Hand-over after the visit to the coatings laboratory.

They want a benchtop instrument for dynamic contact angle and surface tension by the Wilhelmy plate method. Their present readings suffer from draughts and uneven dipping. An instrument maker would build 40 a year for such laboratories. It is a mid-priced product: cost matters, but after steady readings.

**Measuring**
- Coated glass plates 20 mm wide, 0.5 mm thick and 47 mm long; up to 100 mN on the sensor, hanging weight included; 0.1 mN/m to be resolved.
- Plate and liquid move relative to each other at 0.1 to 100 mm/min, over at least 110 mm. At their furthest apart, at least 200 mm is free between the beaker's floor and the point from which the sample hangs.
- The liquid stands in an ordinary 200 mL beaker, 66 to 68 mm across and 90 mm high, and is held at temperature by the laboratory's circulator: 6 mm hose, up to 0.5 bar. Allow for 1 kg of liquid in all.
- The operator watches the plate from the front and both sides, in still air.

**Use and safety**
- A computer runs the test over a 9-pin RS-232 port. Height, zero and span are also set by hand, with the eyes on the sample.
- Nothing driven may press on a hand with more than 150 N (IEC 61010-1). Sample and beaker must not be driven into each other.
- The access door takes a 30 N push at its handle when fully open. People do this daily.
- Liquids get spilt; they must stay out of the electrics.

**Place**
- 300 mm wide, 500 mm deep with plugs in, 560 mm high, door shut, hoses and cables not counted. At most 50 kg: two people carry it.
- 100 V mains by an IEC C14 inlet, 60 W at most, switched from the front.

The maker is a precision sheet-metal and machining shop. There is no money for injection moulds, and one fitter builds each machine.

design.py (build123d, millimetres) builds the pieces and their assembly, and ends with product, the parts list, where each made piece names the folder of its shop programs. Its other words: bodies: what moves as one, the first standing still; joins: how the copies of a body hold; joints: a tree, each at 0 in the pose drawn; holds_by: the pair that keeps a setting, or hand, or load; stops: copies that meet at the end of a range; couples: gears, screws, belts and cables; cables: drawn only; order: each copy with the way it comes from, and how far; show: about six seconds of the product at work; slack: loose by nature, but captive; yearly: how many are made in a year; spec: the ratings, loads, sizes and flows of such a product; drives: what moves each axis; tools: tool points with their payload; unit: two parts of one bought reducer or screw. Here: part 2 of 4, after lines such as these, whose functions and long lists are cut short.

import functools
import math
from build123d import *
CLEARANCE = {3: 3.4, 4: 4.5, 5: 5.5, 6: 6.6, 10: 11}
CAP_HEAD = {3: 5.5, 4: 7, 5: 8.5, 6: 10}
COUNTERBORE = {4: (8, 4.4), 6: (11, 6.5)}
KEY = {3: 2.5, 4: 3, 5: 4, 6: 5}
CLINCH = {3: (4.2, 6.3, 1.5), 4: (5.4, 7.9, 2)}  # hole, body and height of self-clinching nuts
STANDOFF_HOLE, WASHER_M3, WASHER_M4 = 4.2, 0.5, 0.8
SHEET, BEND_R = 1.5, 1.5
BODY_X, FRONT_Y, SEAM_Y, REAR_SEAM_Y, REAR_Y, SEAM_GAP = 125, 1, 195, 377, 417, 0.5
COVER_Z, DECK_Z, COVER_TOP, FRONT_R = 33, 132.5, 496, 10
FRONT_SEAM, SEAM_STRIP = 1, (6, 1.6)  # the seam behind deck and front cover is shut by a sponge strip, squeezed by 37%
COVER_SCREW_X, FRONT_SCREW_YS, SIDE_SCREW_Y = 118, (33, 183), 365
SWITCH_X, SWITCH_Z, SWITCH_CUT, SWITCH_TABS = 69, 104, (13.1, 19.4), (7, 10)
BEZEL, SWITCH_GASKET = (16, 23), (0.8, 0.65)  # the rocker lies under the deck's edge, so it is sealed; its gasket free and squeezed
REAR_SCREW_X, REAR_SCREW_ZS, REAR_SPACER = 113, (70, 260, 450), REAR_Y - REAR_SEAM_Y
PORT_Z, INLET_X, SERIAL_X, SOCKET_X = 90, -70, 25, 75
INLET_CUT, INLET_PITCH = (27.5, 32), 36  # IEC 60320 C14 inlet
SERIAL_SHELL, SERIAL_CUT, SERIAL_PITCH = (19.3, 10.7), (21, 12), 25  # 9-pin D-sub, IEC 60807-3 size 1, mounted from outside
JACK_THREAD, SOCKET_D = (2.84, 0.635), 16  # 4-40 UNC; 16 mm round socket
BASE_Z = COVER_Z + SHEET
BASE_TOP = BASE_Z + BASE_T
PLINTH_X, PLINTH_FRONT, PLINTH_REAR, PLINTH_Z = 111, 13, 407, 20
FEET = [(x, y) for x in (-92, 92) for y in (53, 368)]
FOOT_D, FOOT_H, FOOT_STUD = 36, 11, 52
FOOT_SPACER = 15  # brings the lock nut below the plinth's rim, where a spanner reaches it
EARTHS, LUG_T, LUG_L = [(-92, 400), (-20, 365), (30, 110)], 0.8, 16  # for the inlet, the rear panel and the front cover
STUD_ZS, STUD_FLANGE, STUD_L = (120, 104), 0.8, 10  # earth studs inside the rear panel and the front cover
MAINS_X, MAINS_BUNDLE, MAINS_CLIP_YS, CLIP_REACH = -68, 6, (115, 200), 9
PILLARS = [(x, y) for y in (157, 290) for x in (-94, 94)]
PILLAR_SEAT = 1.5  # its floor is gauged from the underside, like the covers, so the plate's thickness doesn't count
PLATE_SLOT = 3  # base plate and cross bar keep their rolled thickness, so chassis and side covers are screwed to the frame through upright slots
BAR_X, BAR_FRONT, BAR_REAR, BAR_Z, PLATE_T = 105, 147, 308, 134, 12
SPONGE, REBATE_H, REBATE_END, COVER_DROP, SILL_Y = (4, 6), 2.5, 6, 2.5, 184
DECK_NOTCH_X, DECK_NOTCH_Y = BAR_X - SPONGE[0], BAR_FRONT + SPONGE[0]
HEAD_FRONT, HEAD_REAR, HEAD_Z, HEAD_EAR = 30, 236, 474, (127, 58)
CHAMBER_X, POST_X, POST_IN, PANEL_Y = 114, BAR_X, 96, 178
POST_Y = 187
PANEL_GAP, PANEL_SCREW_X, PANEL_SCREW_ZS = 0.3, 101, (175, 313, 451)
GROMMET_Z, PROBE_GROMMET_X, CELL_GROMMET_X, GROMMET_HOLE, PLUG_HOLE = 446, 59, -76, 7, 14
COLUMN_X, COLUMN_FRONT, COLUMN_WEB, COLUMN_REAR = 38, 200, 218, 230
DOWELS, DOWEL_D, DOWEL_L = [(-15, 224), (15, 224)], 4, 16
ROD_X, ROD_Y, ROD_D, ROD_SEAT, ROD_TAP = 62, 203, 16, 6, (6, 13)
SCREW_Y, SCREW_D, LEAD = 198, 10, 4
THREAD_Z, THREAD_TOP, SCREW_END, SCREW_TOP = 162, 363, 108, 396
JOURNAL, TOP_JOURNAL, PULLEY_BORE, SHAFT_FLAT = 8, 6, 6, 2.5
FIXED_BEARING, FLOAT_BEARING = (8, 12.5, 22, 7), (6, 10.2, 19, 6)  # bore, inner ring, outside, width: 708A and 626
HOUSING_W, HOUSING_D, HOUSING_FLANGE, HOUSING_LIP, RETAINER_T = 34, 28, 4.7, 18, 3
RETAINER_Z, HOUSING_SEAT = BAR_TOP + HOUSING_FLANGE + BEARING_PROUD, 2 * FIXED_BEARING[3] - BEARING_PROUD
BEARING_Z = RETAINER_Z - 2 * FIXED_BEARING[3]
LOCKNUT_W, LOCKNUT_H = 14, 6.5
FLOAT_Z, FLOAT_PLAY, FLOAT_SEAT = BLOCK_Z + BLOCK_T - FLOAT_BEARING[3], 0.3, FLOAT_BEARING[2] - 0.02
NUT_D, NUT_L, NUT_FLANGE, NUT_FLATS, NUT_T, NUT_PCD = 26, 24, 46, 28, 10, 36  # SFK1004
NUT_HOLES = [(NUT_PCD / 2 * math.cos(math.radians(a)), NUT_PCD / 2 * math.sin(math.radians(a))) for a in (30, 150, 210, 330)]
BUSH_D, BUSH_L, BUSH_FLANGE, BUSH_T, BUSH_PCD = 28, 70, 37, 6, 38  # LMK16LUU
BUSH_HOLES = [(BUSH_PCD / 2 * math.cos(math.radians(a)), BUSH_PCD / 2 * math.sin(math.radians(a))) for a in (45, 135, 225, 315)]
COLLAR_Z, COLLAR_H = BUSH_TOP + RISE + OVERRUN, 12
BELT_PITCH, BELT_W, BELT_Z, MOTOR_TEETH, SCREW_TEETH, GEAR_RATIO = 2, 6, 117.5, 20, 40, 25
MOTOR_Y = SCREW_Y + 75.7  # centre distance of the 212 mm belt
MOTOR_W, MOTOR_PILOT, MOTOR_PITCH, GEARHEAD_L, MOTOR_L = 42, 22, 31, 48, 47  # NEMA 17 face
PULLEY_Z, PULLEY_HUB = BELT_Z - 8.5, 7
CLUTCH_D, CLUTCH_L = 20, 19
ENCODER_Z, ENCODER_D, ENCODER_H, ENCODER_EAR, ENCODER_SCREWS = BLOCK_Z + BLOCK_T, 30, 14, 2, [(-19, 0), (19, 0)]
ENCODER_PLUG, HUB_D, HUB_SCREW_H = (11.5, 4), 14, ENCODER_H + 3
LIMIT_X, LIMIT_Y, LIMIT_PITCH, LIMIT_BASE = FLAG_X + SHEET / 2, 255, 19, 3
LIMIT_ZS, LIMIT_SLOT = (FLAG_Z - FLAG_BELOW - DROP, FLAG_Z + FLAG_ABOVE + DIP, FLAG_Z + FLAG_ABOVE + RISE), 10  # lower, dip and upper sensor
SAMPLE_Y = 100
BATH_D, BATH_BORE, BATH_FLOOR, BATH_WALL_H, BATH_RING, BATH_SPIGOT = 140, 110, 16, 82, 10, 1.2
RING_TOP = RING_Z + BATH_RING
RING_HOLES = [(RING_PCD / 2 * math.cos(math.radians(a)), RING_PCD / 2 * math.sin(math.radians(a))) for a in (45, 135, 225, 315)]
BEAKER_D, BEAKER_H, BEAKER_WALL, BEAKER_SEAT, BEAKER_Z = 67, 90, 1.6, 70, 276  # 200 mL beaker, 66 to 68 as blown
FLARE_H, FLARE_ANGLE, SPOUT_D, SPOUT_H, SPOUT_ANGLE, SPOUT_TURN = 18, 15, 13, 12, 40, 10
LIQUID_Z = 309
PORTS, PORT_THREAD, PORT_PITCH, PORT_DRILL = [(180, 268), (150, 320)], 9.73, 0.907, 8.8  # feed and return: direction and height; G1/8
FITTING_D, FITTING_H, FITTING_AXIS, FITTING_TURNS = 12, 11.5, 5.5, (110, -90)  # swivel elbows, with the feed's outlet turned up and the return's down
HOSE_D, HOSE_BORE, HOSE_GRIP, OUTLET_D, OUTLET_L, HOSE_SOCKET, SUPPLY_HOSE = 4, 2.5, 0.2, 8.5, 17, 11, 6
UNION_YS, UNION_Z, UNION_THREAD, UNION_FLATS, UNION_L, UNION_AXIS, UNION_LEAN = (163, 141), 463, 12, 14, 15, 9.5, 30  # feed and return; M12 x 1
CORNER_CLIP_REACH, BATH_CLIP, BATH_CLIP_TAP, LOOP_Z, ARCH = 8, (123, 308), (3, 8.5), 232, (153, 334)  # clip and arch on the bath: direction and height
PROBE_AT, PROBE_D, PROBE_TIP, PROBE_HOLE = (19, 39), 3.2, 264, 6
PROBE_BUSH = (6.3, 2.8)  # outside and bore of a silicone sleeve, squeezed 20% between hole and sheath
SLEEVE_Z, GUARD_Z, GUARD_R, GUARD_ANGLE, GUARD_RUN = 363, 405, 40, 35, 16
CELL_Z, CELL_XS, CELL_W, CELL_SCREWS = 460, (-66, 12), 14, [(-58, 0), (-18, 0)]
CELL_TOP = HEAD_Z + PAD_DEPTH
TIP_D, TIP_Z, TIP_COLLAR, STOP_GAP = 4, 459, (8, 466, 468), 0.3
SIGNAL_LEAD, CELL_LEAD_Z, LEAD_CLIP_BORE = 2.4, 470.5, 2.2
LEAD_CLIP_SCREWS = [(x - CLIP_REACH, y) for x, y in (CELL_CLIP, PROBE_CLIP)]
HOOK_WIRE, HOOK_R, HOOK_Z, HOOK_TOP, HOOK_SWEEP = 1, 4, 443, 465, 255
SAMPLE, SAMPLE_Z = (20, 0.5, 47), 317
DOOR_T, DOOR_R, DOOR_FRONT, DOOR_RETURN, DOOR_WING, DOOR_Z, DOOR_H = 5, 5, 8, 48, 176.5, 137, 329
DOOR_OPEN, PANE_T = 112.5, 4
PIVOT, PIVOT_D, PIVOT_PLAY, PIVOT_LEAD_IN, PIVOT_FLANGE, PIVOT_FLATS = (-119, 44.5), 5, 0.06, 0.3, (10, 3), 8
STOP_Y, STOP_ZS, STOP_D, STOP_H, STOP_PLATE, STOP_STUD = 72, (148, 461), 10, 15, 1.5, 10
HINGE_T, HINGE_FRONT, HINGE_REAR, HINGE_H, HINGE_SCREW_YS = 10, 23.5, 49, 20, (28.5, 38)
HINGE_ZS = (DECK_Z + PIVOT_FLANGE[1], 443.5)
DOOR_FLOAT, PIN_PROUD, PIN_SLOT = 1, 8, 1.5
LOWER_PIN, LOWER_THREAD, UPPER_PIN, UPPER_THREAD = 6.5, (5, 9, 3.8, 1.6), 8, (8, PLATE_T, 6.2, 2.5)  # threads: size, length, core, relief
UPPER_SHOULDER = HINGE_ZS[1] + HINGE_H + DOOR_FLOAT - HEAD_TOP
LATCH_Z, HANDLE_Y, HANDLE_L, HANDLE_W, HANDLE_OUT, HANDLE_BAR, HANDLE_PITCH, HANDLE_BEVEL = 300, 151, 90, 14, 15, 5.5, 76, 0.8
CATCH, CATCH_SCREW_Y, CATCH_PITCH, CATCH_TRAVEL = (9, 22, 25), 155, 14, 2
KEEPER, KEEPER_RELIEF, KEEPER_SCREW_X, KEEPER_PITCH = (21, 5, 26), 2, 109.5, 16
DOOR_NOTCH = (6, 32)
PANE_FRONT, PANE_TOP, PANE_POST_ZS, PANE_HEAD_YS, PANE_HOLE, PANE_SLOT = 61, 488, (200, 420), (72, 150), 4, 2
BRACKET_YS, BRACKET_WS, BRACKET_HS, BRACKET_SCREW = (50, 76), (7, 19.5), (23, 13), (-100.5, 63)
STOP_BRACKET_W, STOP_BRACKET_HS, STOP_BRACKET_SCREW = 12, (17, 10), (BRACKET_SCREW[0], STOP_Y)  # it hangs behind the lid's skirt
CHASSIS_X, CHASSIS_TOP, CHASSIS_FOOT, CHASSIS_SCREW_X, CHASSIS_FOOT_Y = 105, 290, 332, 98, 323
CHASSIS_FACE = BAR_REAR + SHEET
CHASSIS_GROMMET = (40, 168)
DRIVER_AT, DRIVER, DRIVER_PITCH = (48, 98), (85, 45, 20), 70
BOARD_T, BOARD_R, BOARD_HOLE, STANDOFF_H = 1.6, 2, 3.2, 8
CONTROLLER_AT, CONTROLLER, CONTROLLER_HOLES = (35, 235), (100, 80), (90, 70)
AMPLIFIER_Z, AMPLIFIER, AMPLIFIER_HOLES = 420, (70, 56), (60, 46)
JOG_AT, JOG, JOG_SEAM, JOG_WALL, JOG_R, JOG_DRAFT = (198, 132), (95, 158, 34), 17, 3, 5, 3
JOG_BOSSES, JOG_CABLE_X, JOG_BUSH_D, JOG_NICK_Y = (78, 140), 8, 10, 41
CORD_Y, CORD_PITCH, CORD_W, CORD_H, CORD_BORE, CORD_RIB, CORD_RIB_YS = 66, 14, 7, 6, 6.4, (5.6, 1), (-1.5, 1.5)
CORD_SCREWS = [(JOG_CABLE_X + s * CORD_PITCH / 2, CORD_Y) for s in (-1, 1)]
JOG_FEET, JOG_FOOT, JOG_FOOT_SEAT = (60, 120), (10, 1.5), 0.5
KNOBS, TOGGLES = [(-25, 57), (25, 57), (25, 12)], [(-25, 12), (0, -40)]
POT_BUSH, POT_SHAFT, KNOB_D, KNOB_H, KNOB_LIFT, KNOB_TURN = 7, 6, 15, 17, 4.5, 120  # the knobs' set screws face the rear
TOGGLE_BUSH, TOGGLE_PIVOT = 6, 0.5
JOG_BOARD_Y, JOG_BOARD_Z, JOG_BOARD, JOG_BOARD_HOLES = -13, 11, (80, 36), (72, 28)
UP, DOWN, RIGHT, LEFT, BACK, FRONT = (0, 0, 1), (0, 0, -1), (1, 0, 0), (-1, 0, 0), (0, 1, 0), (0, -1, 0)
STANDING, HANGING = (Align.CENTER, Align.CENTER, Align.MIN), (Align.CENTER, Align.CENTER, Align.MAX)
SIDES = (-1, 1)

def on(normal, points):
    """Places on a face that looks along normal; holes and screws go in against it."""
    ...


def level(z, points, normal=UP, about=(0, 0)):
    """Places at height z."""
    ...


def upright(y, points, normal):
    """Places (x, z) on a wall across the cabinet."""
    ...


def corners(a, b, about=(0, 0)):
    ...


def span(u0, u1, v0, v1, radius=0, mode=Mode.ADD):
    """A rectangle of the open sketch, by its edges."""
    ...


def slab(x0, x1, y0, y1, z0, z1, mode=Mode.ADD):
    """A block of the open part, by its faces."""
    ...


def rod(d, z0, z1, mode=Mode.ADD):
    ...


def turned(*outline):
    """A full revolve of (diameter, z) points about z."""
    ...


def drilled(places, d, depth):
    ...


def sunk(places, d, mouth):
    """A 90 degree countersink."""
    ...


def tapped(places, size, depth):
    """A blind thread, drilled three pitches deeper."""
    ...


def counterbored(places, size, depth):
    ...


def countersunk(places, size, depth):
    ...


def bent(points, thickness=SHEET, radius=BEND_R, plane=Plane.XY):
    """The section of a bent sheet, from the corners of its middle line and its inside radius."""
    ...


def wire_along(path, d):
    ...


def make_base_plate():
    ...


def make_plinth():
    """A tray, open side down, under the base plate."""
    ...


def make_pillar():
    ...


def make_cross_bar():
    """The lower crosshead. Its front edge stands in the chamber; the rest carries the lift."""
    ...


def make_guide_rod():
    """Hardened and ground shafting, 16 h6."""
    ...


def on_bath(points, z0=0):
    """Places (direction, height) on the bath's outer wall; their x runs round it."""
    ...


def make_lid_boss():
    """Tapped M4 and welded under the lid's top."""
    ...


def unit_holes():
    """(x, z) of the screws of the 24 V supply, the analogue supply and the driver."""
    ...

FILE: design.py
def make_chassis():
    """Carries supplies, driver and controller, and keeps their heat from the lift."""
    wall = BAR_REAR + SHEET / 2
    holes = lambda points: upright(CHASSIS_FACE, [(x, z - BASE_TOP) for x, z in points], BACK)
    with BuildPart() as chassis:
        extrude(bent([(wall, CHASSIS_TOP - BASE_TOP), (wall, SHEET / 2), (CHASSIS_FOOT, SHEET / 2)], plane=Plane.YZ), CHASSIS_X, both=True)
        drilled(level(SHEET, [(s * CHASSIS_SCREW_X, CHASSIS_FOOT_Y) for s in SIDES]), CLEARANCE[4], SHEET)
        with BuildSketch(Plane.XZ.offset(-BAR_REAR)):
            with Locations([(s * CHASSIS_SCREW_X, BAR_Z + PLATE_T / 2 - BASE_TOP) for s in SIDES]):
                SlotCenterToCenter(PLATE_SLOT, CLEARANCE[4], rotation=90)
        extrude(amount=-SHEET, mode=Mode.SUBTRACT)
        drilled(holes(unit_holes()), CLEARANCE[3], SHEET)
        drilled(holes(corners(*CONTROLLER_HOLES, CONTROLLER_AT)), STANDOFF_HOLE, SHEET)
        drilled(holes([CHASSIS_GROMMET]), GROMMET_HOLE + 5, SHEET)
    return chassis.part


# ---------------------------------------------------------------- door, drawn shut

def make_door():
    wall, front = CHAMBER_X - DOOR_T / 2, DOOR_FRONT + DOOR_T / 2
    latch = LATCH_Z - DOOR_Z
    with BuildPart() as door:
        extrude(bent([(-wall, DOOR_RETURN), (-wall, front), (wall, front), (wall, DOOR_WING)], DOOR_T, DOOR_R), DOOR_H, dir=UP)
        with BuildSketch(Plane.YZ.offset(CHAMBER_X)):
            span(DOOR_WING - DOOR_NOTCH[0], DOOR_WING + 5, latch - DOOR_NOTCH[1] / 2, latch + DOOR_NOTCH[1] / 2, 1)
            with Locations([(CATCH_SCREW_Y, latch + s * CATCH_PITCH / 2) for s in SIDES]):  # the catch is set to its keeper
                SlotCenterToCenter(CATCH_TRAVEL, 4)
        extrude(amount=-DOOR_T, mode=Mode.SUBTRACT)
        drilled(on(LEFT, [(-CHAMBER_X, y, z + HINGE_H / 2 - DOOR_Z) for y in HINGE_SCREW_YS for z in HINGE_ZS]), CLEARANCE[4], DOOR_T)
        drilled(on(RIGHT, [(CHAMBER_X, HANDLE_Y, latch + s * HANDLE_PITCH / 2) for s in SIDES]), CLEARANCE[4], DOOR_T)
    return door.part


def pane_holes():
    return [*[(POST_Y, z) for z in PANE_POST_ZS], *[(y, HEAD_Z + PLATE_T / 2) for y in PANE_HEAD_YS]]


def make_pane():
    """Lies flat, with x and y as the cabinet's y and z."""
    with BuildPart() as pane:
        with BuildSketch():
            span(PANE_FRONT, SEAM_Y - SEAM_GAP, BAR_Z, PANE_TOP)
            with Locations((STOP_Y, STOP_ZS[0])):  # the bracket stands on the deck, at whatever height that lies
                SlotCenterToCenter(PANE_SLOT, PANE_HOLE, rotation=90, mode=Mode.SUBTRACT)
        extrude(amount=PANE_T)
        drilled(level(PANE_T, [*pane_holes(), (STOP_Y, STOP_ZS[1])]), PANE_HOLE, PANE_T)
        drilled(level(PANE_T, [(y, UNION_Z) for y in UNION_YS]), UNION_THREAD + 0.3, PANE_T)
    return pane.part


def make_hinge_block():
    """Origin on the pivot."""
    inner = -CHAMBER_X - PIVOT[0]
    with BuildPart() as block:
        with BuildSketch():
            span(inner - HINGE_T, inner, HINGE_FRONT - PIVOT[1], HINGE_REAR - PIVOT[1], 0.5)
        extrude(amount=HINGE_H)
        drilled(level(HINGE_H, [(0, 0)]), PIVOT_D, HINGE_H)
        sunk(level(HINGE_H, [(0, 0)]) + level(0, [(0, 0)], DOWN), PIVOT_D, PIVOT_D + 2 * PIVOT_LEAD_IN)
        drilled(on(RIGHT, [(inner, y - PIVOT[1], HINGE_H / 2) for y in HINGE_SCREW_YS]), 4, HINGE_T)  # M4
    return block.part


def make_lower_pin():
    """M5 below the flange, on which the door rests. A spanner takes its flats, and the cover's wall holds its square nut."""
    d, (flange, t), (size, length, core, relief) = PIVOT_D - PIVOT_PLAY, PIVOT_FLANGE, LOWER_THREAD
    with BuildPart() as pin:
        turned((0, -length), (core, -length), (size, 0.5 - length), (size, -relief), (core, -relief), (core, 0), (flange, 0), (flange, t), (d, t),
               (d, t + LOWER_PIN - 0.5), (d - 1, t + LOWER_PIN), (0, t + LOWER_PIN))
        for s in SIDES:
            slab(-flange, flange, s * PIVOT_FLATS / 2, s * flange, 0, t, Mode.SUBTRACT)
    return pin.part


def make_upper_pin():
    """Screwed down through the crosshead (M8) with a screwdriver; its shoulder keeps the door from lifting. z = 0 under its locknut."""
    d, (size, length, core, _) = PIVOT_D - PIVOT_PLAY, UPPER_THREAD
    with BuildPart() as pin:
        turned((0, UPPER_SHOULDER - UPPER_PIN), (d - 1, UPPER_SHOULDER - UPPER_PIN), (d, UPPER_SHOULDER - UPPER_PIN + 0.5), (d, UPPER_SHOULDER), (core, UPPER_SHOULDER),
               (core, -length), (size, 0.9 - length), (size, PIN_PROUD - 0.9), (core, PIN_PROUD), (0, PIN_PROUD))
        slab(-size, size, -PIN_SLOT / 2, PIN_SLOT / 2, PIN_PROUD - PIN_SLOT, PIN_PROUD, Mode.SUBTRACT)
    return pin.part


def make_pane_bracket():
    """Origin at its lower, outer front corner."""
    (narrow, wide), (high, low), (front, rear) = BRACKET_WS, BRACKET_HS, BRACKET_YS
    with BuildPart() as bracket:
        with BuildSketch(Plane.XZ):
            Polygon((0, 0), (wide, 0), (wide, low), (narrow, low), (narrow, high), (0, high), align=None)
        extrude(amount=front - rear)
        counterbored(level(low, [BRACKET_SCREW], about=(CHAMBER_X, -front)), 4, low)
        drilled(on(LEFT, [(0, STOP_Y - front, STOP_ZS[0] - DECK_Z)]), 3, narrow)  # M3
    return bracket.part


def make_stop_bracket():
    """Takes the upper buffer's load into the crosshead. Origin under the crosshead's edge, in line with the buffer."""
    (narrow, wide), (high, low) = BRACKET_WS, STOP_BRACKET_HS
    with BuildPart() as bracket:
        with BuildSketch(Plane.XZ):
            Polygon((0, 0), (0, -high), (narrow, -high), (narrow, -low), (wide, -low), (wide, 0), align=None)
        extrude(amount=STOP_BRACKET_W / 2, both=True)
        drilled(level(0, [STOP_BRACKET_SCREW], about=(CHAMBER_X, -STOP_Y)), 4, low)  # M4
        drilled(on(LEFT, [(0, 0, STOP_ZS[1] - HEAD_Z)]), 3, narrow)  # M3
    return bracket.part


def make_handle():
    """Stands on z = 0, long along x."""
    leg = HANDLE_L - HANDLE_PITCH
    with BuildPart() as handle:
        with BuildSketch(Plane.XZ) as outline:
            span(-HANDLE_L / 2, HANDLE_L / 2, 0, HANDLE_OUT)
            fillet(outline.vertices().group_by(Axis.Y)[-1], 1.5)
            span(leg - HANDLE_L / 2, HANDLE_L / 2 - leg, -10, HANDLE_OUT - HANDLE_BAR, 3, Mode.SUBTRACT)
        extrude(amount=HANDLE_W / 2, both=True)
        chamfer(handle.faces().filter_by(Plane.XZ).edges(), HANDLE_BEVEL)
        tapped(level(0, [(s * HANDLE_PITCH / 2, 0) for s in SIDES], DOWN), 4, 10.5)
    return handle.part


def make_keeper():
    """Plated steel for the magnet; relieved over the panel's screw. Origin on the post's outer front edge."""
    w, t, h = KEEPER
    with BuildPart() as keeper:
        with BuildSketch():
            span(-w, 0, -t, 0)
            span(-w, POST_X - CHAMBER_X, -KEEPER_RELIEF, 0, mode=Mode.SUBTRACT)
        extrude(amount=h / 2, both=True)
        countersunk(upright(-t, [(KEEPER_SCREW_X - CHAMBER_X, s * KEEPER_PITCH / 2) for s in SIDES], FRONT), 3, t)
    return keeper.part


# ---------------------------------------------------------------- jog box and boards

def jog_shell(way):
    """One half of the jog box from the seam at z = 0, up (1) or down (-1), with its bosses."""
    w, l, high = JOG
    deep = JOG_SEAM if way < 0 else high - JOG_SEAM
    inset = deep * math.tan(math.radians(JOG_DRAFT))
    with BuildPart() as shell:
        for wall, mode in ((0, Mode.ADD), (JOG_WALL, Mode.SUBTRACT)):
            with BuildSketch():
                RectangleRounded(w - 2 * wall, l - 2 * wall, JOG_R - wall / 2)
            with BuildSketch(Plane.XY.offset(way * (deep - wall))):
                RectangleRounded(w - 2 * (wall + inset), l - 2 * (wall + inset), JOG_R - wall / 2 - inset)
            loft(mode=mode)
            if not wall:
                ends = shell.edges().group_by(Axis.Z)[::way]
                chamfer(ends[0], 0.4)
                fillet(shell.edges().group_by(Axis.Z)[::way][-1], 2)
        with BuildSketch():
            with Locations(corners(*JOG_BOSSES)):
                Circle(4.5)
        extrude(amount=way * (deep - 1))
    return shell.part


def jog_openings():
    drilled(upright(JOG[1] / 2, [(JOG_CABLE_X, 0)], BACK), JOG_BUSH_D, 2 * JOG_WALL)
    for s in SIDES:  # pry slots
        slab(s * (JOG[0] / 2 - 1), s * JOG[0] / 2, JOG_NICK_Y - 2, JOG_NICK_Y + 2, -3.5, 3.5, Mode.SUBTRACT)


def cord_saddle(x, y, high):
    """One half of the cord grip, from z = 0 to high, with its ribbed groove along y."""
    rib, rib_w = CORD_RIB
    with BuildPart() as saddle:
        with BuildSketch():
            with Locations((x, y)):
                SlotCenterToCenter(CORD_PITCH, CORD_W)
        extrude(amount=high)
        drilled(upright(y + CORD_W / 2, [(x, 0)], BACK), rib, CORD_W)
        edges = [-CORD_W / 2, *[v + s * rib_w / 2 for v in CORD_RIB_YS for s in SIDES], CORD_W / 2]
        for front, rear in zip(edges[::2], edges[1::2]):
            drilled(upright(y + rear, [(x, 0)], BACK), CORD_BORE, rear - front)
    return saddle.part


def make_cord_clamp():
    with BuildPart() as clamp:
        add(cord_saddle(0, 0, CORD_H))
        drilled(level(CORD_H, CORD_SCREWS, about=(-JOG_CABLE_X, -CORD_Y)), 3.3, CORD_H)
    return clamp.part


def make_jog_box_top():
    top = JOG[2] - JOG_SEAM
    with BuildPart() as shell:
        add(jog_shell(1))
        jog_openings()
        drilled(level(0, corners(*JOG_BOSSES), DOWN), 2.3, 12)
        drilled(level(top, KNOBS), POT_BUSH + 0.3, JOG_WALL + 1)
        drilled(level(top, TOGGLES), TOGGLE_BUSH + 0.3, JOG_WALL + 1)
    return shell.part


def make_jog_box_bottom():
    w, l, _ = JOG
    posts = corners(*JOG_BOARD_HOLES, (0, JOG_BOARD_Y))
    with BuildPart() as shell:
        add(jog_shell(-1))
        with BuildSketch(Plane.XY.offset(-3)):  # ribs that locate the top
            with Locations([(s * (w / 2 - JOG_WALL - 0.6), 0) for s in SIDES]):
                Rectangle(2.4, 40)
            with Locations([(-20, s * (l / 2 - JOG_WALL - 0.6)) for s in SIDES]):
                Rectangle(20, 2.4)
        extrude(amount=3)
        with BuildSketch():
            with Locations([(s * (w / 2 - JOG_WALL - 1.1), 0) for s in SIDES]):
                Rectangle(1.4, 40)
            with Locations([(-20, s * (l / 2 - JOG_WALL - 1.1)) for s in SIDES]):
                Rectangle(20, 1.4)
        extrude(amount=2)
        with BuildSketch(Plane.XY.offset(1 - JOG_SEAM)):
            with Locations(posts):
                Circle(3.3)
        extrude(amount=JOG_BOARD_Z - 1)
        add(cord_saddle(JOG_CABLE_X, CORD_Y, 1 - JOG_SEAM))
        drilled(level(0, CORD_SCREWS), 2.3, 9)
        jog_openings()
        drilled(level(JOG_BOARD_Z - JOG_SEAM, posts), 2.3, JOG_BOARD_Z - 2.4)
        drilled(level(-JOG_SEAM, corners(*JOG_BOSSES), DOWN), 3.3, JOG_SEAM)
        drilled(level(-JOG_SEAM, corners(*JOG_BOSSES), DOWN), 6.2, JOG_SEAM - 4)
        drilled(level(-JOG_SEAM, corners(*JOG_FEET), DOWN), JOG_FOOT[0] + 0.6, JOG_FOOT_SEAT)
    return shell.part


def board(size, holes):
    with BuildPart() as bare:
        with BuildSketch():
            RectangleRounded(*size, BOARD_R)
            with Locations(corners(*holes)):
                Circle(BOARD_HOLE / 2, mode=Mode.SUBTRACT)
        extrude(amount=BOARD_T)
    return bare.part


def make_controller_board():
    return board(CONTROLLER, CONTROLLER_HOLES)


def make_amplifier_board():
    return board(AMPLIFIER, AMPLIFIER_HOLES)


def make_jog_board():
    return board(JOG_BOARD, JOG_BOARD_HOLES)


# ---------------------------------------------------------------- bought: fasteners

def hexagon(across, z0, z1, mode=Mode.ADD):
    with BuildSketch(Plane.XY.offset(z0)) as six:
        RegularPolygon(across / 2, 6, major_radius=False)
    extrude(six.sketch, z1 - z0, mode=mode)


def shank(d, length):
    tip = min(0.12 * d, 0.6)
    return [(0, -length), (d - 2 * tip, -length), (d, tip - length)]


@functools.cache
def cap_screw(d, length):
    with BuildPart() as screw:
        turned(*shank(d, length), (d, 0), (CAP_HEAD[d], 0), (CAP_HEAD[d], 0.9 * d), (CAP_HEAD[d] - 0.17 * d, d), (0, d))
        hexagon(KEY[d], 0.45 * d, d, Mode.SUBTRACT)
    return screw.part


@functools.cache
def button_screw(d, length):
    head, high = 1.9 * d, 0.55 * d
    with BuildPart() as screw:
        turned(*shank(d, length), (d, 0), (head, 0), (head, 0.15 * high), (0.91 * head, 0.4 * high), (0.7 * head, 0.75 * high), (0.45 * head, high), (0, high))
        hexagon(KEY[d] - 0.5, 0.4 * high, high, Mode.SUBTRACT)
    return screw.part


@functools.cache
def flat_screw(d, length):
    with BuildPart() as screw:
        turned(*shank(d, length), (d, -0.62 * d), (2.24 * d, 0), (0, 0))
        hexagon(KEY[d] - 0.5, -0.4 * d, 0, Mode.SUBTRACT)
    return screw.part


@functools.cache
def set_screw(d, length):
    with BuildPart() as screw:
        turned(*shank(d, length), (d, 0), (0, 0))
        hexagon(d / 2, -0.5 * d, 0, Mode.SUBTRACT)
    return screw.part


@functools.cache
def tapping_screw(length):
    with BuildPart() as screw:
        turned((0, -length), (0.6, -length), (2.9, 2.3 - length), (2.9, 0), (5.5, 0), (5.5, 1.4), (3.6, 2.4), (0, 2.4))
        slab(-1.4, 1.4, -0.3, 0.3, 1.2, 2.4, Mode.SUBTRACT)
        slab(-0.3, 0.3, -1.4, 1.4, 1.2, 2.4, Mode.SUBTRACT)
    return screw.part


@functools.cache
def nut(d, across, high):
    with BuildPart() as plain:
        hexagon(across, 0, high)
        rod(d, 0, high, Mode.SUBTRACT)
    return plain.part


@functools.cache
def sleeve(bore, outside, high):
    """Washers, bearing rings, standoffs and buffers."""
    with BuildPart() as ring:
        turned((bore, 0), (outside, 0), (outside, high), (bore, high))
    return ring.part


@functools.cache
def clinch_nut(d):
    hole, body, high = CLINCH[d]
    with BuildPart() as clinch:
        turned((d, -0.9), (hole, -0.9), (hole, 0), (body, 0), (body, high), (d, high))
    return clinch.part


def make_nylon_nut():
    with BuildPart() as locking:
        hexagon(7, 0, 3.2)
        turned((0, 3.2), (6.6, 3.2), (5.6, 5), (0, 5))
        rod(4, 0, 5, Mode.SUBTRACT)
    return locking.part


def make_square_nut():
    with BuildPart() as square:
        Box(8, 8, 4, align=STANDING)
        rod(LOWER_THREAD[0], 0, 4, Mode.SUBTRACT)
    return square.part


def make_locknut():
    with BuildPart() as locknut:
        with BuildSketch():
            RectangleRounded(LOCKNUT_W, LOCKNUT_W, 3)
        extrude(amount=LOCKNUT_H)
        rod(JOURNAL, 0, LOCKNUT_H, Mode.SUBTRACT)
        drilled(on(RIGHT, [(LOCKNUT_W / 2, 0, LOCKNUT_H / 2)]), 3, LOCKNUT_W / 2)
    return locknut.part


def make_earth_stud():
    with BuildPart() as stud:
        turned((0, 0), (5.5, 0), (5.5, STUD_FLANGE), (4, STUD_FLANGE), (4, STUD_L), (0, STUD_L))
    return stud.part


def make_jack_post():
    with BuildPart() as jack:
        hexagon(5, 0, 5)
        rod(3, -6, 0)
        rod(JACK_THREAD[0], 1, 5, Mode.SUBTRACT)
    return jack.part


def cable_clip(bore, size, reach=CLIP_REACH):
    """A nylon P-clip on z = 0, with the origin under its screw and the cable along y."""
    r, half = bore / 2 + 1, size + 0.5
    with BuildPart() as clip:
        with BuildSketch(Plane.XZ):
            span(-half, reach, 0, 1)
            with Locations((reach, r)):
                Circle(r)
                Circle(bore / 2, mode=Mode.SUBTRACT)
        extrude(amount=half, both=True)
        drilled(level(1, [(0, 0)]), CLEARANCE[size], 1)
    return clip.part


def make_dowel():
    with BuildPart() as dowel:
        turned((0, 0), (DOWEL_D - 0.8, 0), (DOWEL_D, 0.4), (DOWEL_D, DOWEL_L - 0.4), (DOWEL_D - 0.8, DOWEL_L), (0, DOWEL_L))
    return dowel.part


@functools.cache
def hex_spacer(size, across, length):
    with BuildPart() as spacer:
        hexagon(across, 0, length)
        rod(size, -6, 0)
        rod(size, length - 2 * size, length, Mode.SUBTRACT)
    return spacer.part


def make_e_clip():
    with BuildPart() as clip:
        turned((5, 0), (11, 0), (11, 0.7), (5, 0.7))
        slab(0, 6, -2.05, 2.05, 0, 0.7, Mode.SUBTRACT)
    return clip.part


def o_ring(bore, cord):
    with BuildPart() as ring:
        Torus((bore + cord) / 2, cord / 2)
    return ring.part


def make_deck_seal():
    """As it sits, squeezed from 6 to 4; z = 0 in the rebate's floor."""
    with BuildPart() as seal:
        with BuildSketch():
            span(-BAR_X, BAR_X, BAR_FRONT, SEAM_Y - SEAM_GAP)
            span(-DECK_NOTCH_X, DECK_NOTCH_X, DECK_NOTCH_Y, SEAM_Y, mode=Mode.SUBTRACT)
        extrude(amount=DECK_Z - BAR_Z - REBATE_H - 0.2)
    return seal.part


def make_seam_seal():
    """At its free thickness. It runs from the deck seal along the deck's rear edge, and down the front cover's; x and z as in the cabinet."""
    (w, t), outer = SEAM_STRIP, BODY_X - SEAM_GAP
    with BuildPart() as seal:
        with BuildSketch(Plane.XZ):
            span(BAR_X, outer, BAR_Z - w, BAR_Z)
            span(outer - w, outer, BASE_Z + 4, BAR_Z)
        extrude(amount=t / 2, both=True)
    return seal.part

def make_sill():
    """From the bearing housing to a post."""
    with BuildPart() as sill:
        Box(POST_IN - HOUSING_W / 2, *SPONGE, align=STANDING)
    return sill.part


def make_door_stop():
    """z = 0 on the pane, as for its stud."""
    with BuildPart() as stop:
        rod(STOP_D, STOP_PLATE, STOP_H - STOP_D / 2)
        with Locations((0, 0, STOP_H - STOP_D / 2)):
            Sphere(STOP_D / 2, 0, 90, align=STANDING)
    return stop.part


def make_door_stop_stud():
    with BuildPart() as stud:
        turned(*shank(3, STOP_STUD), (3, 0), (STOP_D, 0), (STOP_D, STOP_PLATE), (0, STOP_PLATE))
    return stud.part


def make_jog_foot():
    with BuildPart() as foot:
        turned((0, -JOG_FOOT[1]), (JOG_FOOT[0] - 1.6, -JOG_FOOT[1]), (JOG_FOOT[0], 0), (0, 0))
    return foot.part


def grommet(hole, bore, wall, lip=1.5):
    """z = 0 on one face of the wall."""
    with BuildPart() as ring:
        turned((bore, -lip), (hole + 2, -lip), (hole + 3.5, 0), (hole, 0), (hole, wall), (hole + 3.5, wall), (hole + 2, wall + lip), (bore, wall + lip))
    return ring.part


def make_foot():
    with BuildPart() as foot:
        turned((0, 0), (FOOT_D - 4, 0), (FOOT_D - 3, 0.5), (FOOT_D - 3, 4), (FOOT_D, 4.5), (FOOT_D, FOOT_H - 1.5), (FOOT_D - 3, FOOT_H), (18, FOOT_H + 1),
               (10, FOOT_H + 1), (10, FOOT_STUD - 1), (8, FOOT_STUD), (0, FOOT_STUD))
    return foot.part


# ---------------------------------------------------------------- bought: drive

def make_ball_screw():
    """10 x 4, right-handed, with its ends as ordered; z as in the cabinet."""
    shoulder, ring = FLOAT_Z - FLOAT_PLAY, FLOAT_Z + FLOAT_BEARING[3] + FLOAT_PLAY
    with BuildPart() as one_turn:
        with BuildSketch(Plane.XZ):
            with Locations((SCREW_D / 2 + 0.2, 0)):
                Circle(1.1)
        sweep(path=Edge.make_helix(LEAD, LEAD, SCREW_D / 2 + 0.2), is_frenet=True)
    with BuildPart() as screw:
        turned((0, SCREW_END), (PULLEY_BORE - 1, SCREW_END), (PULLEY_BORE, SCREW_END + 0.5), (PULLEY_BORE, BELT_Z + 7.5), (JOURNAL, BELT_Z + 7.5), (JOURNAL, RETAINER_Z),
               (12, RETAINER_Z), (12, THREAD_Z), (SCREW_D, THREAD_Z), (SCREW_D, THREAD_TOP), (8, THREAD_TOP), (8, shoulder), (TOP_JOURNAL, shoulder),
               (TOP_JOURNAL, ring), (5, ring), (5, ring + 0.75), (TOP_JOURNAL, ring + 0.75), (TOP_JOURNAL, SCREW_TOP - 0.5), (TOP_JOURNAL - 1, SCREW_TOP), (0, SCREW_TOP))
        with Locations([Pos(0, 0, z) * Rot(0, 0, 90) for z in range(THREAD_Z + 2, THREAD_TOP - 2 * LEAD + 2, LEAD)]):
            add(one_turn.part, mode=Mode.SUBTRACT)
        slab(SHAFT_FLAT, PULLEY_BORE, -3, 3, SCREW_END, BELT_Z, Mode.SUBTRACT)
    return screw.part


def make_ball_nut():
    with BuildPart() as ball_nut:
        with BuildSketch():
            Circle(NUT_FLANGE / 2)
            Rectangle(NUT_FLANGE, NUT_FLATS, mode=Mode.INTERSECT)
        extrude(amount=NUT_T)
        rod(NUT_D - 0.02, -NUT_L, 0)
        rod(SCREW_D + 0.06, -NUT_L, NUT_T, Mode.SUBTRACT)
        drilled(level(NUT_T, NUT_HOLES), CLEARANCE[4], NUT_T)
    return ball_nut.part


def make_ball_bush():
    with BuildPart() as bush:
        with BuildSketch():
            Rectangle(BUSH_FLANGE, BUSH_FLANGE)
            Circle(24, mode=Mode.INTERSECT)
        extrude(amount=BUSH_T)
        rod(BUSH_D - 0.02, BUSH_T - BUSH_L, 0)
        rod(ROD_D + 0.04, BUSH_T - BUSH_L, BUSH_T, Mode.SUBTRACT)
        drilled(level(BUSH_T, BUSH_HOLES), CLEARANCE[4], BUSH_T)
    return bush.part


def make_stop_collar():
    with BuildPart() as collar:
        add(sleeve(ROD_D + 0.04, BUSH_D, COLLAR_H))
        drilled(upright(BUSH_D / 2, [(0, COLLAR_H / 2)], BACK), 6, 8)
    return collar.part


def motor_case(length, corner):
    with BuildSketch() as outline:
        Rectangle(MOTOR_W, MOTOR_W)
        chamfer(outline.vertices(), corner)
    extrude(outline.sketch, length)


def make_gearhead():
    with BuildPart() as case:
        motor_case(GEARHEAD_L, 3)
        rod(MOTOR_PILOT - 0.02, -2, 0)
        rod(PULLEY_BORE + 0.06, -2, GEARHEAD_L, Mode.SUBTRACT)
        rod(30.2, 11.95, 24.05, Mode.SUBTRACT)
        drilled(level(0, corners(MOTOR_PITCH, MOTOR_PITCH), DOWN), 3, 8)
    return case.part


def make_gearhead_shaft():
    end = PULLEY_Z - BAR_Z
    with BuildPart() as shaft:
        turned((0, end), (PULLEY_BORE - 1, end), (PULLEY_BORE, end + 0.5), (PULLEY_BORE, 12), (30, 12), (30, 24), (0, 24))
        slab(SHAFT_FLAT, PULLEY_BORE, -3, 3, end, end + 15, Mode.SUBTRACT)
    return shaft.part


def make_motor():
    with BuildPart() as case:
        motor_case(MOTOR_L, 4.5)
        slab(-9, 9, MOTOR_W / 2, MOTOR_W / 2 + 4, MOTOR_L - 12, MOTOR_L - 2)  # keyed socket
        rod(5.06, 0, MOTOR_L, Mode.SUBTRACT)
        rod(24.2, 7.95, MOTOR_L - 7.95, Mode.SUBTRACT)
    return case.part


def make_motor_rotor():
    with BuildPart() as rotor:
        rod(5, 24.5 - GEARHEAD_L, MOTOR_L - 1)
        rod(24, 8, MOTOR_L - 8)
    return rotor.part


def make_encoder():
    """On the screw's own end, so that it sees a slip of clutch or belt."""
    x, high = ENCODER_PLUG
    with BuildPart() as case:
        with BuildSketch():
            SlotCenterPoint((0, 0), ENCODER_SCREWS[1], 8)
        extrude(amount=ENCODER_EAR)
        rod(ENCODER_D, 0, ENCODER_H)
        slab(x - 2.5, x + 2.5, -5, 5, ENCODER_H, ENCODER_H + high)  # keyed socket
        rod(FLOAT_BEARING[2] + 1, 0, 2, Mode.SUBTRACT)  # room for the E-clip
        rod(9.2, 0, ENCODER_H, Mode.SUBTRACT)
        rod(24.2, 6.95, 8.05, Mode.SUBTRACT)
        drilled(level(ENCODER_EAR, ENCODER_SCREWS), CLEARANCE[3], ENCODER_EAR)
    return case.part


def make_encoder_hub():
    with BuildPart() as hub:
        rod(9, 3, ENCODER_H + 0.5)
        rod(24, 7, 8)
        rod(HUB_D, ENCODER_H + 0.5, HUB_SCREW_H + 2.5)
        rod(TOP_JOURNAL, 0, HUB_SCREW_H + 2.5, Mode.SUBTRACT)
        drilled(upright(-HUB_D / 2, [(0, HUB_SCREW_H)], FRONT), 3, HUB_D / 2)
    return hub.part


def tip_radius(teeth):
    return teeth * BELT_PITCH / math.pi / 2 - 0.254


def pulley(teeth, hub=None):
    tip = tip_radius(teeth)
    with BuildPart() as wheel:
        with BuildSketch(Plane.XY.offset(PULLEY_HUB + 1)):
            Circle(tip)
            with PolarLocations(tip - 0.2, teeth):
                Circle(0.56, mode=Mode.SUBTRACT)
        extrude(amount=BELT_W + 1)
        for z in (PULLEY_HUB, PULLEY_HUB + BELT_W + 2):
            rod(2 * tip + 3.8, z, z + 1)
        if hub:
            rod(hub, 0, PULLEY_HUB)
            drilled(on(RIGHT, [(hub / 2, 0, PULLEY_HUB / 2)]), 3, hub / 2)
        rod(PULLEY_BORE, 0, PULLEY_HUB + BELT_W + 3, Mode.SUBTRACT)
    return wheel.part


def make_slip_clutch():
    """Set on the gearhead's shaft in place of a hub; the motor's pulley is its output."""
    with BuildPart() as clutch:
        rod(CLUTCH_D, PULLEY_HUB - CLUTCH_L, PULLEY_HUB)
        rod(PULLEY_BORE, -1, PULLEY_HUB, Mode.SUBTRACT)
        drilled(on(RIGHT, [(CLUTCH_D / 2, 0, PULLEY_HUB / 2)]), 3, CLUTCH_D / 2)
    return clutch.part


def make_belt():
    """Origin on the screw."""
    apart = MOTOR_Y - SCREW_Y
    lean = math.asin((tip_radius(SCREW_TEETH) - tip_radius(MOTOR_TEETH)) / apart)
    with BuildPart() as belt:
        with BuildSketch():
            for out, mode in ((0.8, Mode.ADD), (0, Mode.SUBTRACT)):
                big, small = tip_radius(SCREW_TEETH) + out, tip_radius(MOTOR_TEETH) + out
                a, b = (big * math.cos(lean), big * math.sin(lean)), (small * math.cos(lean), apart + small * math.sin(lean))
                with BuildLine():
                    Line(a, b)
                    ThreePointArc(b, (0, apart + small), (-b[0], b[1]))
                    Line((-b[0], b[1]), (-a[0], a[1]))
                    ThreePointArc((-a[0], a[1]), (0, -big), a)
                make_face(mode=mode)
        extrude(amount=BELT_W)
    return belt.part


def make_limit_switch():
    with BuildPart() as switch:
        slab(-13, 13, -3.5, 3.5, 0, LIMIT_BASE)
        slab(-6.5, 6.5, -3.5, 3.5, 0, 13)
        slab(-2.5, 2.5, -3.5, 3.5, 4, 13, Mode.SUBTRACT)
        slab(-5, 5, -11, -3.5, 0, LIMIT_BASE)  # keyed socket
        drilled(level(LIMIT_BASE, [(s * LIMIT_PITCH / 2, 0) for s in SIDES]), 3.2, LIMIT_BASE)
    return switch.part


# ---------------------------------------------------------------- bought: load cell

def make_load_cell():
    """A sealed case with the overload stops inside it; origin on the sample line, z as in the cabinet."""
    collar, low, high = TIP_COLLAR
    with BuildPart() as case:
        with BuildSketch(Plane.XY.offset(CELL_Z)):
            span(*CELL_XS, -CELL_W / 2, CELL_W / 2, 2)
        extrude(amount=CELL_TOP - CELL_Z)
        rod(TIP_D + 0.06, CELL_Z, low, Mode.SUBTRACT)
        rod(collar + 0.06, low - STOP_GAP, high + STOP_GAP, Mode.SUBTRACT)
        drilled(level(CELL_TOP, CELL_SCREWS), 3, 10)
    return case.part


def make_load_cell_tip():
    collar, low, high = TIP_COLLAR
    with BuildPart() as tip:
        turned((0, HOOK_TOP), (HOOK_WIRE + 0.05, HOOK_TOP), (HOOK_WIRE + 0.05, TIP_Z), (TIP_D, TIP_Z), (TIP_D, low), (collar, low), (collar, high), (0, high))
    return tip.part


# ---------------------------------------------------------------- bought: bath

def make_beaker():
    """With its spout along x."""
    r, t, high, slope = BEAKER_D / 2, BEAKER_WALL, BEAKER_H, math.tan(math.radians(FLARE_ANGLE))
    knee = high - FLARE_H + t / 2 * math.tan(math.radians(FLARE_ANGLE / 2))
    rim = r - t / 2 + (high - knee) * slope
    spout = Pos(r + (FLARE_H - SPOUT_H) * slope, 0, high - SPOUT_H) * Rot(0, SPOUT_ANGLE, 0) * Pos(-SPOUT_D / 2, 0, -4)
    with BuildPart() as beaker:
        with BuildSketch(Plane.XZ):
            with BuildLine():
                FilletPolyline((0, t / 2), (r - t / 2, t / 2), (r - t / 2, knee), (rim, high), radius=7)
            trace(line_width=t)
        revolve(axis=Axis.Z)
        with BuildPart(mode=Mode.PRIVATE) as lip:
            with Locations(spout):
                Cylinder(SPOUT_D / 2, 30, align=STANDING)
            with Locations((0, 0, knee)):
                Cone(r - t / 2, rim, high - knee, align=STANDING, mode=Mode.SUBTRACT)
        add(lip.part)
        with Locations(spout):
            Cylinder(SPOUT_D / 2 - t, 30, align=STANDING, mode=Mode.SUBTRACT)
        slab(-2 * r, 2 * r, -2 * r, 2 * r, high, high + 30, Mode.SUBTRACT)
    return beaker.part


def make_liquid():
    with BuildPart() as liquid:
        rod(BEAKER_D - 2 * BEAKER_WALL, BEAKER_WALL, LIQUID_Z - BEAKER_Z)
        fillet(liquid.edges().sort_by(Axis.Z)[0], 7 - BEAKER_WALL / 2)
        slab(-1.25 * SAMPLE[0], 1.25 * SAMPLE[0], -SAMPLE[1], SAMPLE[1], BEAKER_WALL, BEAKER_H, Mode.SUBTRACT)
    return liquid.part


def make_sample():
    with BuildPart() as plate:
        Box(*SAMPLE, align=STANDING)
    return plate.part


def guard_end():
    """Where the probe's lead leaves its bent guard, from the probe's axis, and its direction there."""
    a = math.radians(GUARD_ANGLE)
    return (GUARD_R * (1 - math.cos(a)) + GUARD_RUN * math.sin(a), GUARD_Z + GUARD_R * math.sin(a) + GUARD_RUN * math.cos(a)), (math.sin(a), 0, math.cos(a))


def make_probe():
    """z as in the cabinet."""
    with BuildPart() as probe:
        turned((0, PROBE_TIP), (2, PROBE_TIP), (PROBE_D, PROBE_TIP + 1), (PROBE_D, SLEEVE_Z), (6, SLEEVE_Z + 1), (6, 386), (7, 386), (7, 394), (5, 395), (0, 395))
        with BuildLine(Plane.XZ) as path:
            Line((0, 394), (0, GUARD_Z))
            bend = JernArc((0, GUARD_Z), (0, 1), GUARD_R, -GUARD_ANGLE)
            Line((GUARD_R * (1 - math.cos(math.radians(GUARD_ANGLE))), GUARD_Z + GUARD_R * math.sin(math.radians(GUARD_ANGLE))), guard_end()[0])
        wire_along(path.wire(), 4.8)
    return probe.part


def make_probe_bush():
    """A flange above the ring and a barb below it; z = 0 on the ring's underside."""
    d, bore = PROBE_BUSH
    with BuildPart() as bush:
        turned((bore, -2), (d - 1, -2), (d + 0.9, 0), (d, 0), (d, BATH_RING), (d + 3, BATH_RING), (d + 3, BATH_RING + 1.5), (bore, BATH_RING + 1.5))
    return bush.part


def hose_outlet(z):
    """An elbow's push-in socket for the hose, along x."""
    mouth = on(RIGHT, [(OUTLET_L, 0, z)])
    with Locations(*mouth):
        Cylinder(OUTLET_D / 2, OUTLET_L, align=HANGING)
    drilled(mouth, HOSE_D, HOSE_SOCKET)
    drilled(mouth, HOSE_BORE, OUTLET_L)


def make_fitting():
    """A low swivel elbow, screwed in with a hexagon key; z = 0 on the bath's wall."""
    with BuildPart() as fitting:
        turned((0, -7), (PORT_THREAD, -7), (PORT_THREAD, 0), (FITTING_D, 0), (FITTING_D, FITTING_H - 1), (FITTING_D - 2, FITTING_H), (0, FITTING_H))
        hexagon(4, FITTING_H - 2.5, FITTING_H, Mode.SUBTRACT)
        hose_outlet(FITTING_AXIS)
        rod(4, -7, FITTING_AXIS + 2, Mode.SUBTRACT)
    return fitting.part


def make_union():
    """A bulkhead elbow, push-in at both ends; z = 0 on the pane's inner face."""
    with BuildPart() as body:
        turned((0, -UNION_L), (9, -UNION_L), (9, 2 - UNION_L), (UNION_THREAD, 2 - UNION_L), (UNION_THREAD, 0), (10, 0), (10, UNION_AXIS + 5), (0, UNION_AXIS + 5))
        hexagon(UNION_FLATS, 0, 4)
        hose_outlet(UNION_AXIS)
        rod(4, -UNION_L, UNION_AXIS + 2, Mode.SUBTRACT)
        drilled(level(-UNION_L, [(0, 0)], DOWN), SUPPLY_HOSE, 12)
    return body.part


def make_catch():
    """Magnet between two pole plates; origin where they meet the keeper, on the door's inner face."""
    w, l, h = CATCH
    with BuildPart() as catch:
        slab(-w, 0, -l - 0.5, -0.5, -h / 2, h / 2)
        for x in (-w + 1.5, -2.5):
            slab(x, x + 1, -0.5, 0, 3 - h / 2, h / 2 - 3)
        drilled(on(RIGHT, [(0, CATCH_SCREW_Y - PANEL_Y + KEEPER[1], s * CATCH_PITCH / 2) for s in SIDES]), 3, w - 1)
    return catch.part


# ---------------------------------------------------------------- bought: electrics

def supply(size, pitch, terminals, end):
    """A cased supply on z = 0, with its terminal strip at that end of y."""
    w, l, h = size
    with BuildPart() as case:
        Box(w, l, h, align=STANDING)
        slab(-w / 2, w / 2, end * (l / 2 - 14), end * l / 2, 6, h, Mode.SUBTRACT)
        slab(-terminals * 4.5, terminals * 4.5, end * (l / 2 - 13), end * (l / 2 - 1), 6, 16)
        with Locations((0, end * (l / 2 - 7), 16)), GridLocations(9, 0, terminals, 1):
            Cylinder(3, 2, align=STANDING)
        with Locations((0, -end * 7, h)), GridLocations(0, 6, 1, int(l / 6) - 4):
            Box(w - 14, 2.5, 2, mode=Mode.SUBTRACT)
        drilled(level(0, [(0, s * pitch / 2) for s in SIDES], DOWN), 3, 5.5)
    return case.part


def make_driver():
    w, l, h = DRIVER
    with BuildPart() as card:
        Box(w, l, 8, align=STANDING)
        with Locations((0, -7, 8)), GridLocations(5, 0, 11, 1):
            Box(1.5, 26, h - 8, align=STANDING)
        with Locations((0, l / 2 - 6, 8)), GridLocations(26, 0, 3, 1):  # keyed sockets: signals, motor, power
            Box(18, 7, 8, align=STANDING)
        drilled(level(0, [(s * DRIVER_PITCH / 2, 0) for s in SIDES], DOWN), 3, 6)
    return card.part


def make_inlet():
    w, h = INLET_CUT
    with BuildPart() as inlet:
        with BuildSketch():
            RectangleRounded(INLET_PITCH + 9, h + 3, 5)
        extrude(amount=3)
        with BuildSketch():
            RectangleRounded(w - 0.4, h - 0.4, 2)
        extrude(amount=-42)
        slab(-12, 12, -3, 13, -14, 3, Mode.SUBTRACT)
        slab(-11, 11, -14, -6, 2, 3, Mode.SUBTRACT)  # fuse drawer
        for x, y in ((-7, 3), (0, 7), (7, 3)):
            slab(x - 1, x + 1, y - 2, y + 2, -14, -1)
            slab(x - 2.4, x + 2.4, y - 0.4, y + 0.4, -50, -42)
        drilled(level(3, [(s * INLET_PITCH / 2, 0) for s in SIDES]), CLEARANCE[3], 3)
    return inlet.part


def make_serial_socket():
    with BuildPart() as socket:
        with BuildSketch():
            RectangleRounded(SERIAL_PITCH + 6, 12.5, 1)
        extrude(amount=1)
        with BuildSketch():
            RectangleRounded(*SERIAL_SHELL, 2.5)
        extrude(amount=-8)
        with BuildSketch():
            Trapezoid(17, 8.4, 80)
        extrude(amount=7)
        with BuildSketch(Plane.XY.offset(1)):
            Trapezoid(16, 7.4, 80)
        extrude(amount=6, mode=Mode.SUBTRACT)
        drilled(level(1, [(s * SERIAL_PITCH / 2, 0) for s in SIDES]), 3.1, 1)
    return socket.part


def make_jog_socket():
    """With the cable's plug screwed on."""
    with BuildPart() as socket:
        turned((0, -14), (12, -14), (12, -8), (SOCKET_D, -8), (SOCKET_D, 0), (19, 0), (19, 2), (16, 2), (16, 4), (18.5, 4), (18.5, 12), (15, 12), (15, 28), (10, 35), (0, 35))
    return socket.part


def make_earth_lug():
    with BuildPart() as lug:
        rod(8, 0, LUG_T)
        slab(0, LUG_L, -2, 2, 0, LUG_T)
        slab(9, LUG_L, -2, 2, 0, 4)
        rod(4.3, 0, LUG_T, Mode.SUBTRACT)
    return lug.part


def make_power_switch():
    w, h = SWITCH_CUT
    with BuildPart() as case:
        with BuildSketch(Plane.XY.offset(SWITCH_GASKET[1])):
            RectangleRounded(*BEZEL, 1)
        extrude(amount=2 - SWITCH_GASKET[1])
        slab(0.2 - w / 2, w / 2 - 0.2, 0.2 - h / 2, h / 2 - 0.2, -14, SWITCH_GASKET[1])
        with BuildSketch(Plane.YZ):  # snap wings
            Polygon((-h / 2 - 0.7, -SHEET), (1 - h / 2, -9), (h / 2 - 1, -9), (h / 2 + 0.7, -SHEET), align=None)
        extrude(amount=3, both=True)
        slab(-5.05, 5.05, -8.6, 8.6, -5, 2, Mode.SUBTRACT)
        drilled(on(RIGHT, [(6, 0, -1)]), 2.06, 12)
        for x, y in corners(*SWITCH_TABS):
            slab(x - 2.4, x + 2.4, y - 0.4, y + 0.4, -21, -14)
    return case.part


def make_switch_gasket():
    w, h = SWITCH_CUT
    with BuildPart() as gasket:
        with BuildSketch():
            RectangleRounded(*BEZEL, 1)
            Rectangle(w - 0.4, h - 0.4, mode=Mode.SUBTRACT)
        extrude(amount=SWITCH_GASKET[0])
    return gasket.part


def make_power_rocker():
    """Origin on its pivot."""
    with BuildPart() as rocker:
        with BuildSketch(Plane.YZ):
            Polygon((-7.2, -1.5), (7.2, -1.5), (7.2, 3.3), (0, 3.6), (-7.2, 6.2), align=None)
        extrude(amount=5, both=True)
        Cylinder(1, 11.9, rotation=(0, 90, 0))
    return rocker.part


def make_toggle():
    """z = 0 on the panel's outer face."""
    with BuildPart() as toggle:
        slab(-6.5, 6.5, -4, 4, -13, -JOG_WALL)
        for x in (-4.5, 0, 4.5):
            slab(x - 0.5, x + 0.5, -0.4, 0.4, -18, -13)
        turned((0, -JOG_WALL), (TOGGLE_BUSH, -JOG_WALL), (TOGGLE_BUSH, 3), (4, 3), (3, TOGGLE_PIVOT), (0, TOGGLE_PIVOT))
        with Locations((0, 0, TOGGLE_PIVOT)):
            Sphere(2.03, mode=Mode.SUBTRACT)
    return toggle.part


def make_toggle_lever():
    """Origin on its pivot."""
    with BuildPart() as lever:
        Sphere(2)
        turned((0, 0), (2.2, 0), (3.3, 12.5), (2.4, 13.7), (0, 14))
    return lever.part


def make_potentiometer():
    """z = 0 on the panel's outer face."""
    with BuildPart() as pot:
        turned((0, -JOG_WALL - 9), (16, -JOG_WALL - 9), (16, -JOG_WALL), (POT_BUSH, -JOG_WALL), (POT_BUSH, 4), (POT_SHAFT + 0.06, 4), (POT_SHAFT + 0.06, -4), (10.1, -4), (10.1, -7.1), (0, -7.1))
        slab(-7, 7, -14, -6, -JOG_WALL - 6, -JOG_WALL - 4.5)  # solder lugs
    return pot.part


def make_pot_shaft():
    with BuildPart() as shaft:
        turned((0, -7.05), (10, -7.05), (10, -4.05), (POT_SHAFT, -4.05), (POT_SHAFT, 17), (0, 17))
        slab(SHAFT_FLAT, POT_SHAFT, -3, 3, 7, 17, Mode.SUBTRACT)
    return shaft.part


def make_knob():
    with BuildPart() as knob:
        turned((0, 0), (KNOB_D + 0.6, 0), (KNOB_D - 0.6, KNOB_H - 1), (KNOB_D - 2.4, KNOB_H), (0, KNOB_H))
        with BuildSketch():
            with PolarLocations(KNOB_D / 2 + 0.5, 12, start_angle=15):
                Circle(1.3)
        extrude(amount=KNOB_H, mode=Mode.SUBTRACT)
        rod(POT_SHAFT, 0, 17 - KNOB_LIFT, Mode.SUBTRACT)
        drilled(on(RIGHT, [(KNOB_D / 2 + 1, 0, 6)]), 3, KNOB_D / 2)
    return knob.part


# ---------------------------------------------------------------- places

at = lambda x, y, z: Location((x, y, z))
raised = lambda z: Pos(0, 0, z)
SCREW, MOTOR, BATH = Pos(0, SCREW_Y), Pos(0, MOTOR_Y), Pos(0, SAMPLE_Y)
DOOR = Pos(*PIVOT) * Rot(0, 0, -DOOR_OPEN) * Pos(-PIVOT[0], -PIVOT[1])
JOG_BOX = Pos(*JOG_AT, JOG_FOOT[1] - JOG_FOOT_SEAT)
WALL = lambda y: Location(Plane.XZ.offset(-y))  # a flat piece stood up, with its underside at y and its top in front
REAR_FACE = REAR_Y + SHEET
CONTROLLER_Y, AMPLIFIER_Y = BAR_REAR + STANDOFF_H, COLUMN_REAR + STANDOFF_H
on_back = lambda y, x, z: Location(Plane((x, y, z), x_dir=LEFT, z_dir=BACK))
on_front = lambda y, x, z: Location(Plane((x, y, z), x_dir=RIGHT, z_dir=FRONT))
COVER_SCREWS = [(s * COVER_SCREW_X, y) for y in (*FRONT_SCREW_YS, SIDE_SCREW_Y) for s in SIDES]
REAR_SCREWS = [(s * REAR_SCREW_X, z) for s in SIDES for z in REAR_SCREW_ZS]
LIMIT_SCREWS = [(LIMIT_X + s * LIMIT_PITCH / 2, z) for z in LIMIT_ZS for s in SIDES]
HINGE_SCREWS = [DOOR * p for p in on(RIGHT, [(DOOR_T - CHAMBER_X, y, z + HINGE_H / 2) for z in HINGE_ZS for y in HINGE_SCREW_YS])]
BATH_RING_SCREWS = level(RING_TOP, RING_HOLES, about=(0, SAMPLE_Y))
on_jog_box = lambda z, points, normal=UP: [JOG_BOX * p for p in level(z, points, normal)]
POT_PLACES = on_jog_box(JOG[2], KNOBS)
KNOB_PLACES = [p * Rot(0, 0, KNOB_TURN) for p in POT_PLACES]
MODE, TRAVERSE = (p * Rot(0, 0, turn) for p, turn in zip(on_jog_box(JOG[2], TOGGLES), (0, 90)))
on_pane = lambda points: on(LEFT, [(-CHAMBER_X - PANE_T, y, z) for y, z in points])
in_pane = lambda points: on(RIGHT, [(-CHAMBER_X, y, z) for y, z in points])
UNIONS, DOOR_STOPS = [(y, UNION_Z) for y in UNION_YS], [(STOP_Y, z) for z in STOP_ZS]
UNION_PLACES = [p * Rot(0, 0, UNION_LEAN - 90) for p in in_pane(UNIONS)]
FITTING_PLACES = [BATH * p * Rot(0, 0, turn) for p, turn in zip(on_bath(PORTS), FITTING_TURNS)]
HOSE_CLIP = BATH * on_bath([BATH_CLIP])[0]
PANEL_SCREWS, CORNER_SCREW = [(s * PANEL_SCREW_X, z) for s in SIDES for z in PANEL_SCREW_ZS], (-PANEL_SCREW_X, PANEL_SCREW_ZS[1])
CORNER_CLIP = on_front(PANEL_Y, *CORNER_SCREW) * Rot(0, 0, 180)
SWITCH = on_front(FRONT_Y, SWITCH_X, SWITCH_Z)
CATCH_SCREWS = [DOOR * p for p in on(RIGHT, [(CHAMBER_X, CATCH_SCREW_Y, LATCH_Z + s * CATCH_PITCH / 2) for s in SIDES])]
INLET_SCREWS, JACK_POSTS = ([(x + s * pitch / 2, PORT_Z) for s in SIDES] for x, pitch in ((INLET_X, INLET_PITCH), (SERIAL_X, SERIAL_PITCH)))
MAINS_CLIPS = level(BASE_TOP, [(MAINS_X - CLIP_REACH, y) for y in MAINS_CLIP_YS])
LEAD_CLIPS = level(HEAD_Z, LEAD_CLIP_SCREWS, DOWN)
EARTH_STUDS = [on_front(REAR_Y, EARTHS[1][0], STUD_ZS[0]) * Rot(0, 0, -90), on_back(FRONT_Y + SHEET, EARTHS[2][0], STUD_ZS[1]) * Rot(0, 0, -90)]
LUGS = [p * Rot(0, 0, turn) for p, turn in zip(level(BASE_TOP, EARTHS), (-90, 0, 0))] + [p * raised(STUD_FLANGE) for p in EARTH_STUDS]

if __name__ == "__main__":
    pillar, guide_rod, foot, dowel, bush, collar = make_pillar(), make_guide_rod(), make_foot(), make_dowel(), make_ball_bush(), make_stop_collar()
    limit, hinge, boss, fitting, sill = make_limit_switch(), make_hinge_block(), make_lid_boss(), make_fitting(), make_sill()
    lug, stud, jack_post, door_stop, stop_stud = make_earth_lug(), make_earth_stud(), make_jack_post(), make_door_stop(), make_door_stop_stud()
    mains_clip, lead_clip, jog_foot, lever, seam_seal = cable_clip(MAINS_BUNDLE, 4), cable_clip(LEAD_CLIP_BORE, 3), make_jog_foot(), make_toggle_lever(), make_seam_seal()
    pot, pot_shaft, knob, toggle, small_grommet = make_potentiometer(), make_pot_shaft(), make_knob(), make_toggle(), grommet(GROMMET_HOLE, 3.4, SHEET)
    inner_ring = lambda b: sleeve(b[0], b[1], b[3])
    outer_ring = lambda b: sleeve(b[1] + 0.5, b[2], b[3])
    bearing_places = [SCREW * raised(BEARING_Z + k * FIXED_BEARING[3]) for k in range(2)]
    assembly = Compound(children=[
        raised(BASE_Z) * make_base_plate(),  # Base plate-1
        raised(PLINTH_Z) * make_plinth(),  # Plinth-1
        *[p * foot for p in level(0, FEET)],  # Foot
        *[p * sleeve(10.5, 16, FOOT_SPACER) for p in level(COVER_Z, FEET, DOWN)],  # Foot spacer
        *[p * nut(10, 16, 5) for p in level(COVER_Z - FOOT_SPACER, FEET, DOWN)],  # Foot nut
        *[p * pillar for p in level(BASE_TOP - PILLAR_SEAT, PILLARS)],  # Pillar
        *[p * cap_screw(6, 25) for p in level(BASE_Z + COUNTERBORE[6][1], PILLARS, DOWN)],  # Pillar screw
        raised(BAR_Z) * make_cross_bar(),  # Cross bar-1
        raised(BAR_Z + REBATE_H) * make_deck_seal(),  # Deck seal-1
